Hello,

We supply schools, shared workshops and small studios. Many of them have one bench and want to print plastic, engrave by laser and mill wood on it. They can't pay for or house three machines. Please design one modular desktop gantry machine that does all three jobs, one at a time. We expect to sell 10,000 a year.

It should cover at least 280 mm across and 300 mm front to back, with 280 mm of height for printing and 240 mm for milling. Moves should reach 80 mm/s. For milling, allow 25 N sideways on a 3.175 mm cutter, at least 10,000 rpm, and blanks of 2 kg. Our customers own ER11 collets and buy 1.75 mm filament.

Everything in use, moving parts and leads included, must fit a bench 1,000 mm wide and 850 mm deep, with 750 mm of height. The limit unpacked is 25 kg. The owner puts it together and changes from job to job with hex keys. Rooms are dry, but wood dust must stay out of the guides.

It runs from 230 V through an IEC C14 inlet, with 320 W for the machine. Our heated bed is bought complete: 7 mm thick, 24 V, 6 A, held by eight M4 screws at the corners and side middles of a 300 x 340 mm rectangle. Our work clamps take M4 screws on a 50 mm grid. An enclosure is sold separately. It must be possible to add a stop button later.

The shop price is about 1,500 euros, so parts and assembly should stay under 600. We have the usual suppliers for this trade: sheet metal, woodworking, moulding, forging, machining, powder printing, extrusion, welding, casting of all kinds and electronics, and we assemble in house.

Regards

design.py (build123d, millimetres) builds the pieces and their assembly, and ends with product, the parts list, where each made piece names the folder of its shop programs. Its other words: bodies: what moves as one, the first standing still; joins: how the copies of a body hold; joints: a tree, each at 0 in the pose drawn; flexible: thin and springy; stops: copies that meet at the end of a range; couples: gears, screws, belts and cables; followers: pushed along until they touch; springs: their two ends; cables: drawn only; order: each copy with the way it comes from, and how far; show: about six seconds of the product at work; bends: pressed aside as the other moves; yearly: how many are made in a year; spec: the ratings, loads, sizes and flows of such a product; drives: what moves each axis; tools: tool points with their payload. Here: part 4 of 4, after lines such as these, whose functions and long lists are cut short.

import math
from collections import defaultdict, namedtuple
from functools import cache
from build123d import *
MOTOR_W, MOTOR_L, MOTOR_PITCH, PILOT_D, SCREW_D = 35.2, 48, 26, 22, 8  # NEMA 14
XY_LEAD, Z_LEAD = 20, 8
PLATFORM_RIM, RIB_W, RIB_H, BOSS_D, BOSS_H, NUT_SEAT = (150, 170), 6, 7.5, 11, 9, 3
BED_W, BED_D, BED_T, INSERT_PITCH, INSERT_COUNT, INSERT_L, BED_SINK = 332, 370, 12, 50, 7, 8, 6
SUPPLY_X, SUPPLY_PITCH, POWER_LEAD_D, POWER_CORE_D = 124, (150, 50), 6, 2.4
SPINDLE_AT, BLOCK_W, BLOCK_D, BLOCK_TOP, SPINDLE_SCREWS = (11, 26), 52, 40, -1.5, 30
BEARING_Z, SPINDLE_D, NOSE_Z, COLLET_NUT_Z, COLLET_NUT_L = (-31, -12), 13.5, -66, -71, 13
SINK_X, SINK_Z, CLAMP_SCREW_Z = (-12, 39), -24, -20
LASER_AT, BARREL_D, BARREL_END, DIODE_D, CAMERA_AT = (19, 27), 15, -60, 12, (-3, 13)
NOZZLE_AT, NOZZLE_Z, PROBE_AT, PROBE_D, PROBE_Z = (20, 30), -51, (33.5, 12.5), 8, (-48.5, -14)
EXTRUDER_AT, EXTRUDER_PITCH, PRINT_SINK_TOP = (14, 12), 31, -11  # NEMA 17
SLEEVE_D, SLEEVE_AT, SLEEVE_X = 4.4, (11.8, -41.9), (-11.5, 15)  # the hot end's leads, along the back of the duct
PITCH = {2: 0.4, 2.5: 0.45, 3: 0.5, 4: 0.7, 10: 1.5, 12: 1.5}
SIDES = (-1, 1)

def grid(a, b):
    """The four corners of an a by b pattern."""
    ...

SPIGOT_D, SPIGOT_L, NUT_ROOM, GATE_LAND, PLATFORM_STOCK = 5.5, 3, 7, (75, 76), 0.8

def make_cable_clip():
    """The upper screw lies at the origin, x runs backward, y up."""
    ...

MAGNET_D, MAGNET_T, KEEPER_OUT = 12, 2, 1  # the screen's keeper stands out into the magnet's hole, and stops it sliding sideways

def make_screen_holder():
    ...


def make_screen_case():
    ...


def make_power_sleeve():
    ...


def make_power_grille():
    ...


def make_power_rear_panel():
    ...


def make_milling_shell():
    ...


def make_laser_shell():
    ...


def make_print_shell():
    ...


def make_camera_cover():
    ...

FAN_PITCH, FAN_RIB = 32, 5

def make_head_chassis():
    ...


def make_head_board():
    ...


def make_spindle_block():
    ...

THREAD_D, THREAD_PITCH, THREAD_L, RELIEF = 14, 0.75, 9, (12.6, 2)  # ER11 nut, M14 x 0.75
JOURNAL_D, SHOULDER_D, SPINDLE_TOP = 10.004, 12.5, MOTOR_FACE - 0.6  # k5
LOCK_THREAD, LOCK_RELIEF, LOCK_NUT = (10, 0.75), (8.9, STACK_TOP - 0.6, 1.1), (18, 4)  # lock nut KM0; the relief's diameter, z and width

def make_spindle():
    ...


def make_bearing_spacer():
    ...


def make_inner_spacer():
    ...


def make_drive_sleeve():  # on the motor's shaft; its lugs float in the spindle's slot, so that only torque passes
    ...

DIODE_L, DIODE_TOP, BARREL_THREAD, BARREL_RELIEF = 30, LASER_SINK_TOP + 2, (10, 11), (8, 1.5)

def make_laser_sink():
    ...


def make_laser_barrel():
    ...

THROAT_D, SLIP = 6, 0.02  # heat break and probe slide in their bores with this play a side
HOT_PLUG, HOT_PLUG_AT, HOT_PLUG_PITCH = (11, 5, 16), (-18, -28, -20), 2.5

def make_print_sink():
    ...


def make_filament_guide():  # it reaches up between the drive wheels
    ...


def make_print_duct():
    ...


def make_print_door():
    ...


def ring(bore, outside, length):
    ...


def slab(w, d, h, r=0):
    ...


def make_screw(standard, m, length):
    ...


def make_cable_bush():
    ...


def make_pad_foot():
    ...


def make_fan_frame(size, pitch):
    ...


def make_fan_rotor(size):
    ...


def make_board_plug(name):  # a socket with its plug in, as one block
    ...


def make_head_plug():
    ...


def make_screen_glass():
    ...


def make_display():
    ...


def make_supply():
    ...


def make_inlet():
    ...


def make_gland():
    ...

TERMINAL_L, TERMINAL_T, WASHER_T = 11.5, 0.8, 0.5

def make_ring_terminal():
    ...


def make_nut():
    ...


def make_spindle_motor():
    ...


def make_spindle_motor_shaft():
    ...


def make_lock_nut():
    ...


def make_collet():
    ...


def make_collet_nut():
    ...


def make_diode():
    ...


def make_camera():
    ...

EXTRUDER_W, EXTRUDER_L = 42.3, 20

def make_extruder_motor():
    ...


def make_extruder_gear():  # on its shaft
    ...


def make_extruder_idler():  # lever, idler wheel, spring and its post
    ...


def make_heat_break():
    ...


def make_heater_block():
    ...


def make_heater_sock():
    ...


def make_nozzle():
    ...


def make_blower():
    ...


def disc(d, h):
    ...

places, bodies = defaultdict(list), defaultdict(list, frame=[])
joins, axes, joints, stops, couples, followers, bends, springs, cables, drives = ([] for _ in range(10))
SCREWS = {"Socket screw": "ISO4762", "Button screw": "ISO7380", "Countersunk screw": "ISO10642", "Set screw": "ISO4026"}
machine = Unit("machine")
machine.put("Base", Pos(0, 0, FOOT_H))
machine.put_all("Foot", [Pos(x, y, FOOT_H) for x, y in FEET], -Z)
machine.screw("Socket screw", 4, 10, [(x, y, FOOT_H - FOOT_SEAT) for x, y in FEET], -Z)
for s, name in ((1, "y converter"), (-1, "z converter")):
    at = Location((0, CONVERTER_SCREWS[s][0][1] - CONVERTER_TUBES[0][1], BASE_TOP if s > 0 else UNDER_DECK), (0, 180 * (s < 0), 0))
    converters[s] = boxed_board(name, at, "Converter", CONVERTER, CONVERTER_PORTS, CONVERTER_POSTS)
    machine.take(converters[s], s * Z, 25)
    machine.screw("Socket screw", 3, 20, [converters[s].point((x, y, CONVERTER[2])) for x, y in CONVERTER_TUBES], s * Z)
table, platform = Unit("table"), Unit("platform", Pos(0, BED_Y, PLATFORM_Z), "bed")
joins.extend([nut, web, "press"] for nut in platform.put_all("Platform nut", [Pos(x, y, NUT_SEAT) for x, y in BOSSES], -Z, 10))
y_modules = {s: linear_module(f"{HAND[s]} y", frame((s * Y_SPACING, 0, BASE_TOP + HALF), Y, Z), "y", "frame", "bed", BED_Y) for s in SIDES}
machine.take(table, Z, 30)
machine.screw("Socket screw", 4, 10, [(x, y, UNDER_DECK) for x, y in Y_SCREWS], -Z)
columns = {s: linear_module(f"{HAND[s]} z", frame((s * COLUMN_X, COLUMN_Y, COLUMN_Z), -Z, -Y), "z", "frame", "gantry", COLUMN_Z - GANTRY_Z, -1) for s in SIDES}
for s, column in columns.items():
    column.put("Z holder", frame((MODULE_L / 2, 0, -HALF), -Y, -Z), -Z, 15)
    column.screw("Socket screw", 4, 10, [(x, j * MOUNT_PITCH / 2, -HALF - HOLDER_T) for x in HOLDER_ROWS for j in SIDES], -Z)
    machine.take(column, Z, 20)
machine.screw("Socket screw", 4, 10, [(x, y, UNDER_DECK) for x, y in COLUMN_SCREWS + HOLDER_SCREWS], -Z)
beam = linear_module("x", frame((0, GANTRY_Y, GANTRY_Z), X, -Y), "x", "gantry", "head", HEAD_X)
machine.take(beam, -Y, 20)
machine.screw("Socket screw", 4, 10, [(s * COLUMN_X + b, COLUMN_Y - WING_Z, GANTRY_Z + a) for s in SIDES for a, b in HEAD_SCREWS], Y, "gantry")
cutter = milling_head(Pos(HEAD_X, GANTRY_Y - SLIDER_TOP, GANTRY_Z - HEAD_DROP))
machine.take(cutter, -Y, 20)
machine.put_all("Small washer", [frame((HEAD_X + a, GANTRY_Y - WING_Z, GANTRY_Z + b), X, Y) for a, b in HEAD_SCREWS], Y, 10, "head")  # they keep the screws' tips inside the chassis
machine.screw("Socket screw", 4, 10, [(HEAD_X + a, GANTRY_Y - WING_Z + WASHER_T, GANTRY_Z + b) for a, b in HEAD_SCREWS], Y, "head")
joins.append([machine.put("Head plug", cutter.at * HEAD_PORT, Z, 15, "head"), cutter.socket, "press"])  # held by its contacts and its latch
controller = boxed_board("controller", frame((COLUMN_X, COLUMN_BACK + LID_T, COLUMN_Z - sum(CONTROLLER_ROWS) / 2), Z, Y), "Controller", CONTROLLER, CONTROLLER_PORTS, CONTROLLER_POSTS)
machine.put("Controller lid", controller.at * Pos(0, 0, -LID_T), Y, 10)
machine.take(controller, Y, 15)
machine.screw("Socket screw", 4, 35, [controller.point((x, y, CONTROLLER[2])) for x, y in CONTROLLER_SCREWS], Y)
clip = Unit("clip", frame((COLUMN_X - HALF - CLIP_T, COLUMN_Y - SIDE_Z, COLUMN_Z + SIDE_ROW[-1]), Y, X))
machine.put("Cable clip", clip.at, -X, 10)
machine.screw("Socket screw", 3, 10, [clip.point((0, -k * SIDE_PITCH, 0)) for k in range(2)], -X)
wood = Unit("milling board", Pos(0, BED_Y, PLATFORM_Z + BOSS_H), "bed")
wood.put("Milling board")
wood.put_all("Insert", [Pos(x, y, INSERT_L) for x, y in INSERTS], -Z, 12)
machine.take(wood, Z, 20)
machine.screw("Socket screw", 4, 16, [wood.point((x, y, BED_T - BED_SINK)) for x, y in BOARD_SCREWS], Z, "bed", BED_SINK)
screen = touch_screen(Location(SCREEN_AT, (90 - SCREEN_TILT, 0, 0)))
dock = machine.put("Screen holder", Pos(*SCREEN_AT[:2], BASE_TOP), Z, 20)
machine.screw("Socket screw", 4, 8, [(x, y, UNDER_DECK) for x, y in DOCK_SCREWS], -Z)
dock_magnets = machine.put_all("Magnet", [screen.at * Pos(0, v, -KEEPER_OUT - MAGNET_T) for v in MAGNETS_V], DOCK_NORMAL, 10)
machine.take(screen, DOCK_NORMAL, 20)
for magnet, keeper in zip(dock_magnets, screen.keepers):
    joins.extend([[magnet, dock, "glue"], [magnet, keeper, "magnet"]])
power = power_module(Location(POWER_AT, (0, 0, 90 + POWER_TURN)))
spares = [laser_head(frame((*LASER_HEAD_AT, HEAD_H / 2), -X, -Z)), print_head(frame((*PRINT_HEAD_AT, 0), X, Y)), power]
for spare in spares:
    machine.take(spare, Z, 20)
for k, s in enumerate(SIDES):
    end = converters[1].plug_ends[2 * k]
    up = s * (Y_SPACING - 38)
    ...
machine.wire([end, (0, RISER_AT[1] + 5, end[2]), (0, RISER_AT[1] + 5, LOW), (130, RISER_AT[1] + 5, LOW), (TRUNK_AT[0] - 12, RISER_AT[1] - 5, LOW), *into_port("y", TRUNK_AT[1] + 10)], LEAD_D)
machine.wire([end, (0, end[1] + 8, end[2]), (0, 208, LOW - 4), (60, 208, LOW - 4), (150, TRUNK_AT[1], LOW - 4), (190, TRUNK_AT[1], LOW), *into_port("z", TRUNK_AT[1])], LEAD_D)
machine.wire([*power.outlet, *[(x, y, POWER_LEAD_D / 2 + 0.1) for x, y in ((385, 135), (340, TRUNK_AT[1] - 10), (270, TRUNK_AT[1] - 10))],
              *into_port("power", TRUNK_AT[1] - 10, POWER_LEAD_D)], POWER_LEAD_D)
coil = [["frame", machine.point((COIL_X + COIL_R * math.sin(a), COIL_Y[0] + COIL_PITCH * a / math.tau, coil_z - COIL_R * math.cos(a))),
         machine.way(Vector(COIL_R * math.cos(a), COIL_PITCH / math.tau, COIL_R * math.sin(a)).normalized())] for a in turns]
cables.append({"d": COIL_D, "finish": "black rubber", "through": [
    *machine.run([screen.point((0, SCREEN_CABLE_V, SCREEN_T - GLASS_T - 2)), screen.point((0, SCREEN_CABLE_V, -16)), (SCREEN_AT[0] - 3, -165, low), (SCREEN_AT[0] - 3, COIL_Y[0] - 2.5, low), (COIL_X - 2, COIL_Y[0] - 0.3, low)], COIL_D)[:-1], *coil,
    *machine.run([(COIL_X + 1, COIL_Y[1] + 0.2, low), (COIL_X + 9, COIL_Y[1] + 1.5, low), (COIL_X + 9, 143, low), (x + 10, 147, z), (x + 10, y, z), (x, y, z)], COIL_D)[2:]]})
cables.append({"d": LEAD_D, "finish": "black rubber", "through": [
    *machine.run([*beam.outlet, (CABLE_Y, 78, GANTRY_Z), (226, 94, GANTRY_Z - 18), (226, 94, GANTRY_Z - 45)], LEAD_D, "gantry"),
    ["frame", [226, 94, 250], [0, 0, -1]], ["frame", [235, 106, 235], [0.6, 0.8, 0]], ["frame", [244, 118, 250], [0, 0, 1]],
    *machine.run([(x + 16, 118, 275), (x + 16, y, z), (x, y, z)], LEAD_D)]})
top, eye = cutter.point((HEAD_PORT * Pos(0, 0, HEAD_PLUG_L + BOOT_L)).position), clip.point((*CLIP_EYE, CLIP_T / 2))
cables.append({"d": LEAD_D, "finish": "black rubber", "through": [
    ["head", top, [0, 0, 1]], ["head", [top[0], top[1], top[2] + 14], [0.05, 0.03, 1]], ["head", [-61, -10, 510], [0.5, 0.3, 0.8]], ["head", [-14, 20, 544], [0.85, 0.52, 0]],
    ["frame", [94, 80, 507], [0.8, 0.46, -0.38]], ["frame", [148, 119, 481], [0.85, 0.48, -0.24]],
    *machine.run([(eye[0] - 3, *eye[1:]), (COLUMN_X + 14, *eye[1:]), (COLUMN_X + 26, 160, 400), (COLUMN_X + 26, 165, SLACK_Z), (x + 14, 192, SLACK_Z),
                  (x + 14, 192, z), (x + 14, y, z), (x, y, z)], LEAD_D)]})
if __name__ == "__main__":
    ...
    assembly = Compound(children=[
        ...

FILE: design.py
        *[at * make_board_plug("Tool connector") for at in places["Tool connector"]],  # Tool connector
        *[at * make_board_plug("Sensor connector") for at in places["Sensor connector"]],  # Sensor connector
        *[at * make_board_plug("Fan connector") for at in places["Fan connector"]],  # Fan connector
        *[at * make_board_plug("Extruder connector") for at in places["Extruder connector"]],  # Extruder connector
        *[at * make_head_plug() for at in places["Head plug"]],  # Head plug
        *[at * make_cable_clip() for at in places["Cable clip"]],  # Cable clip
        *[at * make_screen_holder() for at in places["Screen holder"]],  # Screen holder
        *[at * make_screen_case() for at in places["Screen case"]],  # Screen case
        *[at * make_screen_glass() for at in places["Screen glass"]],  # Screen glass
        *[at * make_cable_bush() for at in places["Cable bush"]],  # Cable bush
        *[at * make_display() for at in places["Display"]],  # Display
        *[at * disc(MAGNET_D, MAGNET_T) for at in places["Magnet"]],  # Magnet
        *[at * disc(MAGNET_D, MAGNET_T + KEEPER_OUT) for at in places["Keeper disc"]],  # Keeper disc
        *[at * make_power_sleeve() for at in places["Power sleeve"]],  # Power sleeve
        *[at * make_power_grille() for at in places["Power grille"]],  # Power grille
        *[at * make_power_rear_panel() for at in places["Power rear panel"]],  # Power rear panel
        *[at * make_supply() for at in places["Power supply"]],  # Power supply
        *[at * make_inlet() for at in places["Mains inlet"]],  # Mains inlet
        *[at * make_gland() for at in places["Cable gland"]],  # Cable gland
        *[at * make_ring_terminal() for at in places["Earth terminal"]],  # Earth terminal
        *[at * ring(4.3, 8, WASHER_T) for at in places["Toothed washer"]],  # Toothed washer
        *[at * ring(4.3, 8, WASHER_T) for at in places["Small washer"]],  # Small washer
        *[at * make_nut() for at in places["Nut M4"]],  # Nut M4
        *[at * make_fan_frame(30, 24) for at in places["Fan 30 frame"]],  # Fan 30 frame
        *[at * make_fan_rotor(30) for at in places["Fan 30 rotor"]],  # Fan 30 rotor
        *[at * make_pad_foot() for at in places["Pad foot"]],  # Pad foot
        *[at * make_head_chassis() for at in places["Head chassis"]],  # Head chassis
        *[at * make_head_board() for at in places["Head board"]],  # Head board
        *[at * make_fan_frame(40, FAN_PITCH) for at in places["Fan 40 frame"]],  # Fan 40 frame
        *[at * make_fan_rotor(40) for at in places["Fan 40 rotor"]],  # Fan 40 rotor
        *[at * make_milling_shell() for at in places["Milling shell"]],  # Milling shell
        *[at * make_spindle_block() for at in places["Spindle block"]],  # Spindle block
        *[at * make_spindle() for at in places["Spindle"]],  # Spindle
        *[at * make_bearing_spacer() for at in places["Bearing spacer"]],  # Bearing spacer
        *[at * make_inner_spacer() for at in places["Inner spacer"]],  # Inner spacer
        *[at * ring(14.2, 22, 6) for at in places["Bearing 6900 outer ring"]],  # Bearing 6900 outer ring
        *[at * ring(10, 13.8, 6) for at in places["Bearing 6900 inner ring"]],  # Bearing 6900 inner ring
        *[at * make_lock_nut() for at in places["Lock nut"]],  # Lock nut
        *[at * make_drive_sleeve() for at in places["Drive sleeve"]],  # Drive sleeve
        *[at * make_spindle_motor() for at in places["Spindle motor"]],  # Spindle motor
        *[at * make_spindle_motor_shaft() for at in places["Spindle motor shaft"]],  # Spindle motor shaft
        *[at * make_collet() for at in places["Collet"]],  # Collet
        *[at * make_collet_nut() for at in places["Collet nut"]],  # Collet nut
        *[at * make_laser_shell() for at in places["Laser shell"]],  # Laser shell
        *[at * make_laser_sink() for at in places["Laser sink"]],  # Laser sink
        *[at * make_laser_barrel() for at in places["Laser barrel"]],  # Laser barrel
        *[at * make_diode() for at in places["Laser diode"]],  # Laser diode
        *[at * make_camera() for at in places["Camera"]],  # Camera
        *[at * make_camera_cover() for at in places["Camera cover"]],  # Camera cover
        *[at * make_print_shell() for at in places["Print shell"]],  # Print shell
        *[at * make_print_door() for at in places["Print door"]],  # Print door
        *[at * make_print_sink() for at in places["Print sink"]],  # Print sink
        *[at * make_print_duct() for at in places["Print duct"]],  # Print duct
        *[at * make_extruder_motor() for at in places["Extruder motor"]],  # Extruder motor
        *[at * make_extruder_gear() for at in places["Extruder gear"]],  # Extruder gear
        *[at * make_extruder_idler() for at in places["Extruder idler"]],  # Extruder idler
        *[at * slab(7, 6, 6.5) for at in places["Runout sensor"]],  # Runout sensor
        *[at * make_blower() for at in places["Blower"]],  # Blower
        *[at * disc(PROBE_D - 2 * SLIP, PROBE_Z[1] - PROBE_Z[0]) for at in places["Levelling probe"]],  # Levelling probe
        *[at * make_heat_break() for at in places["Heat break"]],  # Heat break
        *[at * make_filament_guide() for at in places["Filament guide"]],  # Filament guide
        *[at * ring(3, SLEEVE_D, SLEEVE_X[1] - SLEEVE_X[0]) for at in places["Lead sleeve"]],  # Lead sleeve
        *[at * make_heater_block() for at in places["Heater block"]],  # Heater block
        *[at * make_heater_sock() for at in places["Silicone sock"]],  # Silicone sock
        *[at * slab(*HOT_PLUG, 0.5) for at in places["Hot end plug"]],  # Hot end plug
        *[at * make_nozzle() for at in places["Nozzle"]],  # Nozzle
        *[at * make_screw("ISO7380", 2.5, 5) for at in places["Button screw M2.5x5"]],  # Button screw M2.5x5
        *[at * make_screw("ISO7380", 3, 6) for at in places["Button screw M3x6"]],  # Button screw M3x6
        *[at * make_screw("ISO7380", 3, 8) for at in places["Button screw M3x8"]],  # Button screw M3x8
        *[at * make_screw("ISO7380", 3, 16) for at in places["Button screw M3x16"]],  # Button screw M3x16
        *[at * make_screw("ISO7380", 4, 10) for at in places["Button screw M4x10"]],  # Button screw M4x10
        *[at * make_screw("ISO10642", 2.5, 6) for at in places["Countersunk screw M2.5x6"]],  # Countersunk screw M2.5x6
        *[at * make_screw("ISO10642", 3, 6) for at in places["Countersunk screw M3x6"]],  # Countersunk screw M3x6
        *[at * make_screw("ISO10642", 3, 8) for at in places["Countersunk screw M3x8"]],  # Countersunk screw M3x8
        *[at * make_screw("ISO10642", 3, 10) for at in places["Countersunk screw M3x10"]],  # Countersunk screw M3x10
        *[at * make_screw("ISO10642", 3, 12) for at in places["Countersunk screw M3x12"]],  # Countersunk screw M3x12
        *[at * make_screw("ISO10642", 4, 6) for at in places["Countersunk screw M4x6"]],  # Countersunk screw M4x6
        *[at * make_screw("ISO4026", 3, 3) for at in places["Set screw M3x3"]],  # Set screw M3x3
        *[at * make_screw("ISO4026", 3, 4) for at in places["Set screw M3x4"]],  # Set screw M3x4
        *[at * make_screw("ISO4026", 3, 10) for at in places["Set screw M3x10"]],  # Set screw M3x10
        *[at * make_screw("ISO4762", 2, 10) for at in places["Socket screw M2x10"]],  # Socket screw M2x10
        *[at * make_screw("ISO4762", 3, 10) for at in places["Socket screw M3x10"]],  # Socket screw M3x10
        *[at * make_screw("ISO4762", 3, 20) for at in places["Socket screw M3x20"]],  # Socket screw M3x20
        *[at * make_screw("ISO4762", 3, 35) for at in places["Socket screw M3x35"]],  # Socket screw M3x35
        *[at * make_screw("ISO4762", 4, 8) for at in places["Socket screw M4x8"]],  # Socket screw M4x8
        *[at * make_screw("ISO4762", 4, 10) for at in places["Socket screw M4x10"]],  # Socket screw M4x10
        *[at * make_screw("ISO4762", 4, 16) for at in places["Socket screw M4x16"]],  # Socket screw M4x16
        *[at * make_screw("ISO4762", 4, 20) for at in places["Socket screw M4x20"]],  # Socket screw M4x20
        *[at * make_screw("ISO4762", 4, 35) for at in places["Socket screw M4x35"]],  # Socket screw M4x35
    ])

GREY, GREY_PAINT, BLACK_PAINT, BLACK = "#8a8d96 anodised aluminium", "#8a8d96 paint", "#1c1d22 paint", "black plastic"
PROFILE, DIE_CAST = "aluminium 6063-T6", "aluminium A380"


def made(name, material, finish, **more):
    return {name: {"folder": name.lower().replace(" ", "_"), "material": material, "finish": finish, **more}}


def bought(name, what, material, finish, grams, **more):
    return {name: {"bought": what, "material": material, "finish": finish, "grams": grams, **more}}


def thread(male, d, pitch, start, end):
    return {"male": male, "d": d, "pitch": pitch, "from": list(start), "to": list(end)}


def barrel_thread(male, x, y, start):
    d, length = BARREL_THREAD
    return thread(male, d, PITCH[d], (x, y, SINK_Z + start), (x, y, SINK_Z + length))


def face_threads(pitch, length):
    return [thread(False, 3, 0.5, (x, y, z0), (x, y, z1)) for x, y in grid(pitch, pitch) for z0, z1 in ((0, -4.5), (-length, 4.5 - length))]


def screw_motor(kind, lead):
    what = f"stepper motor 35 x 48, 1.8 deg, 0.3 Nm, 1.2 A, with lead screw Tr8 x {lead}, 420 long, and two-piece acetal nut"
    return {**bought(f"{kind} motor", what, "steel", "blackened steel", 250, threads=face_threads(MOTOR_PITCH, MOTOR_L)), **bought(f"{kind} lead screw", what, "stainless steel 304", "stainless steel", 190),
            **bought(f"{kind} lead nut", what, "acetal (POM)", BLACK, 3), **bought(f"{kind} backlash nut", what, "acetal (POM)", "white plastic", 1)}


# All five strips are one flat part; each is drawn with the dip that its carriage rolls along it
STRIP = "sealing strip, slit stainless spring steel 21 x 0.1, cut to 481 with two holes in each end"
ROLLER, SWITCH = "grooved track roller 4 x 13 x 7, sealed, for a 5 mm rod", "lever microswitch 12.8 x 5.8, 30 V 3 A, solder lugs"
FAN_40, FAN_30 = "axial fan 40 x 40 x 10, 24 V, 1.9 W", "axial fan 30 x 30 x 10, 24 V, 1.4 W"
TOUCH_PANEL, SPINDLE_MOTOR = "touch display 5 inch, 720 x 1280, with its computer module, 24 V 4 W", "DC spindle motor 40 x 36, 24 V 50 W, 12000 rpm, pilot 22, shaft 4 with a flat"
EXTRUDER, HOT_END = "extruder kit: stepper motor NEMA 17 x 20, 0.14 Nm, 1 A, with drive gear and sprung idler", "hot end for 1.75 filament, 0.4 nozzle, heater 24 V 40 W, with thermistor and thermal fuse"

product = {
    "name": "Modular three-in-one gantry machine: 3D printer, laser engraver and CNC mill",
    "yearly": 10000,
    "pieces": {
        **made("Base", DIE_CAST, GREY_PAINT), **made("Z holder", DIE_CAST, BLACK_PAINT), **made("Platform", DIE_CAST, GREY_PAINT), **made("Milling board", "MDF", "#e0b483 MDF"),
        **made("Housing", PROFILE, GREY, set=True), **made("Guide rod", "hardened shaft steel", "steel"), **made("Idle cap", DIE_CAST, BLACK_PAINT), **made("Motor cap", DIE_CAST, BLACK_PAINT),
        **made("Clamp plate", "steel DC01", "zinc steel"), **made("Carriage", "aluminium 6061-T6", "aluminium"), **made("Eccentric nut", "cold-heading steel C10C", "zinc steel"),
        **made("Strip guide", "acetal (POM)", BLACK), **made("Strip lifter", "acetal (POM)", BLACK),
        **made("Slider", PROFILE, GREY), **made("Motor plate", DIE_CAST, "aluminium"), **made("Backlash spring", "stainless steel 304", "stainless steel"),
        **made("Driver board", "FR4", "green"), **made("Thermal pad", "silicone", "blue rubber"),
        **made("Controller case", DIE_CAST, GREY_PAINT), **made("Controller lid", "aluminium 5052-H32", GREY), **made("Controller board", "FR4", "green"),
        **made("Converter case", DIE_CAST, BLACK_PAINT), **made("Converter board", "FR4", "green"), **made("Cable clip", "PA6", "#8a8d96 plastic"),
        **made("Screen holder", PROFILE, "#1c1d22 anodised aluminium"), **made("Screen case", DIE_CAST, GREY_PAINT),
        **made("Power sleeve", PROFILE, GREY), **made("Power grille", DIE_CAST, GREY_PAINT), **made("Power rear panel", DIE_CAST, GREY_PAINT),
        **made("Head chassis", DIE_CAST, GREY_PAINT), **made("Head board", "FR4", "green"),
        **made("Milling shell", DIE_CAST, GREY_PAINT), **made("Spindle block", PROFILE, GREY), **made("Bearing spacer", "free-cutting steel 11SMnPb30", "steel"),
        **made("Spindle", "alloy steel 42CrMo4", "steel", threads=[thread(True, THREAD_D, THREAD_PITCH, (0, 0, NOSE_Z), (0, 0, NOSE_Z + THREAD_L)),
                                                                   thread(True, *LOCK_THREAD, (0, 0, SPINDLE_TOP), (0, 0, sum(LOCK_RELIEF[1:])))]),
        **made("Inner spacer", "free-cutting steel 11SMnPb30", "steel"), **made("Drive sleeve", "acetal (POM)", "white plastic"),
        **made("Camera cover", "aluminium 5052-H32", GREY), **made("Filament guide", "PTFE", "white plastic"),
        **made("Laser shell", DIE_CAST, GREY_PAINT), **made("Laser sink", PROFILE, "aluminium", threads=[barrel_thread(False, LASER_AT[0], -LASER_AT[1], 0)]),
        **made("Laser barrel", "aluminium 6061-T6", "#1c1d22 anodised aluminium", threads=[barrel_thread(True, 0, 0, BARREL_RELIEF[1])]),
        **made("Print shell", DIE_CAST, GREY_PAINT), **made("Print door", "PC-ABS", "#8a8d96 plastic"), **made("Print sink", PROFILE, "aluminium"), **made("Print duct", "PPS-GF40", BLACK),
        **{name: {"bought": f"{SCREWS[name.split(' M')[0]]} M{name.split(' M')[1]}", "finish": "blackened steel" if "Button screw M2.5" in name else "stainless steel"}
           for name in places if name.split(" M")[0] in SCREWS},
        **{name: {"bought": f"BEARING {name.split()[1]}"} for name in places if name.startswith("Bearing 6")},
        "Nut M4": {"bought": "ISO4032 M4"}, "Magnet": {"bought": "MAGNET 12x2"}, "Pad foot": {"bought": "FOOT 10x3"}, "Cable gland": {"bought": "GLAND M12"},
        **screw_motor("XY", XY_LEAD), **screw_motor("Z", Z_LEAD),
        **{f"{axis} dust strip": {"bought": STRIP, "material": "stainless spring steel 301", "finish": "stainless steel", "grams": 8, "flexible": True} for axis in "XYZ"},
        **bought("Roller", ROLLER, "bearing steel 100Cr6", "steel", 3.5), **bought("Roller hub", ROLLER, "bearing steel 100Cr6", "steel", 1),
        **bought("Limit switch", SWITCH, "PA6", BLACK, 0.7), **bought("Switch lever", SWITCH, "stainless steel 304", "stainless steel", 0.1),
        **bought("Board spacer", "aluminium round spacer M3 x 3, plain, outside 6", "aluminium", "aluminium", 0.2),
        **bought("Driver chip", "stepper driver chip TMC2209, QFN 5 x 5, 24 V 2 A", "epoxy", BLACK, 0.1),
        **bought("Grommet", "slide-in strain relief grommet, moulded onto a 4 mm lead, for a notch 8 x 11 in a 3.5 mm wall", "rubber", "black rubber", 0.5),
        **bought("Cable bush", "rubber strain relief bush for a 6 mm hole, 2.4 mm cable", "rubber", "black rubber", 0.2),
        **bought("Foot", "rubber foot 25 x 14 with steel washer, screw hole M4, 12 kg", "rubber", "black rubber", 7),
        **bought("Platform nut", "press-in nut M4, knurled spigot 5.5, 7 across flats", "stainless steel 304", "stainless steel", 1, threads=[thread(False, 4, 0.7, (0, 0, SPIGOT_L), (0, 0, -NUT_SEAT))]),
        **bought("Insert", "screw-in insert for wood M4, 8 long, flush", "zinc", "blackened steel", 1.6, threads=[thread(True, 8, -2, (0, 0, 0), (0, 0, -INSERT_L)), thread(False, 4, 0.7, (0, 0, 0), (0, 0, -INSERT_L))]),
        **bought("Socket", "keyed board socket, 8 ways at 3 mm, 5 A a way", "PA6", BLACK, 1.5), **bought("Plug", "keyed cable plug, 8 ways at 3 mm, 5 A a way, latching", "PA6", BLACK, 2.5),
        **bought("Add-on socket", "board socket keyed by a rib, 8 ways at 3 mm, 5 A a way", "PA6", BLACK, 1.5), **bought("Add-on plug", "loop plug keyed by a groove, 8 ways at 3 mm, latching", "PA6", BLACK, 2.5),
        **bought("Screen socket", "board socket keyed on the left, 8 ways at 3 mm, 5 A a way", "PA6", BLACK, 1.5), **bought("Screen plug", "cable plug keyed on the left, 8 ways at 3 mm, latching", "PA6", BLACK, 2.5),
        **bought("Bed socket", "keyed board socket, one row of 4 ways at 4.2 mm, 9 A a way", "PA6", BLACK, 1.8),
        **bought("Power socket", "keyed board socket, 2 x 2 ways at 4.2 mm, 9 A a way", "PA6", BLACK, 1.8), **bought("Power plug", "keyed cable plug, 2 x 2 ways at 4.2 mm, 9 A a way, latching", "PA6", BLACK, 2.5),
        **bought("Lead connector", "keyed side-entry board socket with its plug, JST GH, 8 ways, 1 A a way", "PA6", "white plastic", 0.5),
        **bought("Extruder connector", "keyed side-entry board socket with its plug, JST GH, 4 ways, 1 A a way", "PA6", "white plastic", 0.3),
        **bought("Tool connector", "keyed board socket with its plug, JST VH, 2 ways, 10 A a way", "PA6", "white plastic", 1.2),
        **bought("Sensor connector", "keyed board socket with its plug, JST SH, 10 ways, 1 A a way", "PA6", "white plastic", 0.3),
        **bought("Fan connector", "keyed board socket with its plug, JST SH, 2 ways, 1 A a way", "PA6", "white plastic", 0.1),
        **bought("Head plug", "overmoulded keyed cable plug, 8 ways at 3 mm, 5 A a way, latching", "PVC", BLACK, 7),
        **bought("Keeper disc", "steel counter disc 12 x 3 for a magnet", "mild steel S235", "zinc steel", 2.7),
        **bought("Screen glass", TOUCH_PANEL, "glass", "#0e0e10 plastic", 7), **bought("Display", TOUCH_PANEL, "glass", "#3d3d3d plastic", 85),
        **bought("Power supply", "enclosed power supply 24 V 350 W, 14.6 A, 215 x 115 x 30", "aluminium", "aluminium", 760, threads=[thread(False, 4, 0.7, (x, y, 0), (x, y, 4)) for x, y in grid(*SUPPLY_PITCH)]),
        **bought("Mains inlet", "mains inlet IEC C14 with two-pole switch and fuse, 250 V 10 A, snap-in", "PA6", BLACK, 28),
        **bought("Earth terminal", "earth ring terminal M4, crimped, 1 mm2", "copper", "tin", 0.7),
        **bought("Toothed washer", "serrated lock washer DIN 6798 A, 4.3; its teeth cut through the coating", "spring steel", "zinc steel", 0.1),
        **bought("Small washer", "small washer ISO 7092, 4.3 x 8 x 0.5", "stainless steel 304", "stainless steel", 0.14),
        **bought("Fan 40 frame", FAN_40, "PBT-GF30", BLACK, 9.9), **bought("Fan 40 rotor", FAN_40, "PBT-GF30", BLACK, 6.8),
        **bought("Fan 30 frame", FAN_30, "PBT-GF30", BLACK, 5), **bought("Fan 30 rotor", FAN_30, "PBT-GF30", BLACK, 3),
        **bought("Spindle motor", SPINDLE_MOTOR, "steel", "blackened steel", 165, threads=[thread(False, 3, 0.5, (s * SPINDLE_SCREWS / 2, 0, 0), (s * SPINDLE_SCREWS / 2, 0, 5)) for s in SIDES]),
        **bought("Spindle motor shaft", SPINDLE_MOTOR, "steel", "steel", 4),
        **bought("Lock nut", "bearing lock nut KM0, M10 x 0.75, 18 x 4", "steel", "blackened steel", 4, threads=[thread(False, *LOCK_THREAD, (0, 0, 0), (0, 0, LOCK_NUT[1]))]),
        **bought("Collet", "collet ER11, 3.175", "spring steel", "steel", 6),
        **bought("Collet nut", "collet nut ER11 A, M14 x 0.75", "steel", "blackened steel", 12, threads=[thread(False, THREAD_D, THREAD_PITCH, (0, 0, COLLET_NUT_Z + 3.3), (0, 0, COLLET_NUT_Z + COLLET_NUT_L))]),
        **bought("Laser diode", "laser module 12 x 30, 450 nm, 1.6 W light, 24 V 8 W with driver, PWM input and lens", "brass", "brass", 22),
        **bought("Camera", "serial JPEG camera module 12 x 12 with lens, 3.3 V 0.4 W", "PC", BLACK, 2),
        **bought("Extruder motor", EXTRUDER, "steel", "blackened steel", 125, threads=face_threads(EXTRUDER_PITCH, EXTRUDER_L)),
        **bought("Extruder gear", EXTRUDER, "steel", "steel", 10), **bought("Extruder idler", EXTRUDER, "steel", "zinc steel", 18),
        **bought("Runout sensor", "filament sensor 7 x 6, 3.3 V, self-adhesive", "PC", BLACK, 0.5), **bought("Blower", "radial blower 20 x 20 x 7, 24 V 1 W, self-adhesive", "PBT-GF30", BLACK, 3),
        **bought("Levelling probe", "inductive proximity probe, smooth steel barrel 8, senses at 4 mm, 24 V, NPN open collector without pull-up", "stainless steel 304", "blackened steel", 8),
        **bought("Hot end plug", "keyed in-line cable plug with its socket, 4 ways at 2.5 mm, 3 A a way, latching", "PA6", "white plastic", 1),
        **bought("Heat break", HOT_END, "stainless steel 304", "stainless steel", 4), **bought("Heater block", HOT_END, "aluminium", "aluminium", 6),
        **bought("Silicone sock", HOT_END, "silicone", "#dcdcd2 rubber", 1.5), **bought("Nozzle", HOT_END, "brass", "brass", 0.8),
        **bought("Lead sleeve", HOT_END, "silicone", "black rubber", 0.3),
    },
    "bodies": dict(bodies),
    "joins": joins,
    "joints": axes + joints,
    "stops": stops,
    "couples": couples,
    "followers": followers,
    "bends": bends,
    "springs": springs,
    "drives": drives,
    "tools": [{"on": "Collet nut-1", "at": cutter.point((SPINDLE_AT[0], -SPINDLE_AT[1], COLLET_NUT_Z)), "payload_kg": 0.7},
              {"on": "Milling board-1", "at": wood.point((0, 0, BED_T)), "payload_kg": 2}],
    # Rails. Mains 100 to 240 V, 4 A: inlet with fuse and switch, to the supply; earth goes on to a stud in the sleeve and one in the rear panel.
    # 24 V, 14.6 A: supply, by the thick lead to the controller's power port; it feeds the logic, and through a fuse each
    #   the screen (0.2 A, fuse 0.5 A), the add-on port (1 A) and the heated bed's port (6 A, fuse 8 A).
    # 24 V for the drives, 10 A: the same rail behind the controller's cut-off transistor, which conducts only while the
    #   stop loop in the add-on port is closed (by its plug, or by the stop button that replaces it).
    #   Fuses: head 6.3 A, X 1.5 A, Y and Z 3 A, and 1.5 A in each branch of a converter.
    # 3.3 V, 0.2 A: a step-down converter on the controller, driver and head boards, for microcontroller, bus transceiver, sensors and camera.
    #   Each bus node has a crystal; the bus ends in 120 ohm on the controller and in the head.
    # X motor (1.2 A a phase) and limit switch: driver board in the module, by the X lead from the X port.
    # Y and Z motors (1.2 A a phase each) and limit switches: their driver boards, by a lead each from a converter, and one from there to the Y or Z port.
    # Spindle (2.1 A) and head fan (0.1 A, always on): head board, by the flat lead from the head port. The board reads the spindle's current
    #   on a shunt through an amplifier, chops it at 6 A, and stops the job on a stall. In the spare heads the same board switches the heater and, by itself, the blower,
    #   drives the extruder, passes the step line on as the laser's PWM, and reads camera, thermistor, probe and runout sensor.
    # Supply fan (0.06 A): the supply's own terminals. There are no brakes and no encoders.
    "cables": cables,
    "order": machine.steps,
    "show": [
        {"move": {"x": -100, "y": 30, "z": -120, "spindle": 720}, "seconds": 1.2},
        {"move": {"z": -200, "spindle": 1440}, "seconds": 0.7},
        {"move": {"x": 150, "spindle": 2880}, "seconds": 1.1, "steady": True},
        {"move": {"y": 200, "spindle": 4320}, "seconds": 0.9, "steady": True},
        {"move": {"x": -100, "spindle": 5760}, "seconds": 1.1, "steady": True},
        {"move": {"x": 0, "y": 0, "z": 0, "spindle": 7200}, "seconds": 1.5},
    ],
    "spec": {"grams": 21000, "volts": 230, "watts": 320, "hot": {"Heater block-1": 275},
             "loads": [{"on": "Collet nut-1", "newtons": 25, "way": [1, 0, 0]}]},  # the spindle's full torque on a 3.175 cutter
}
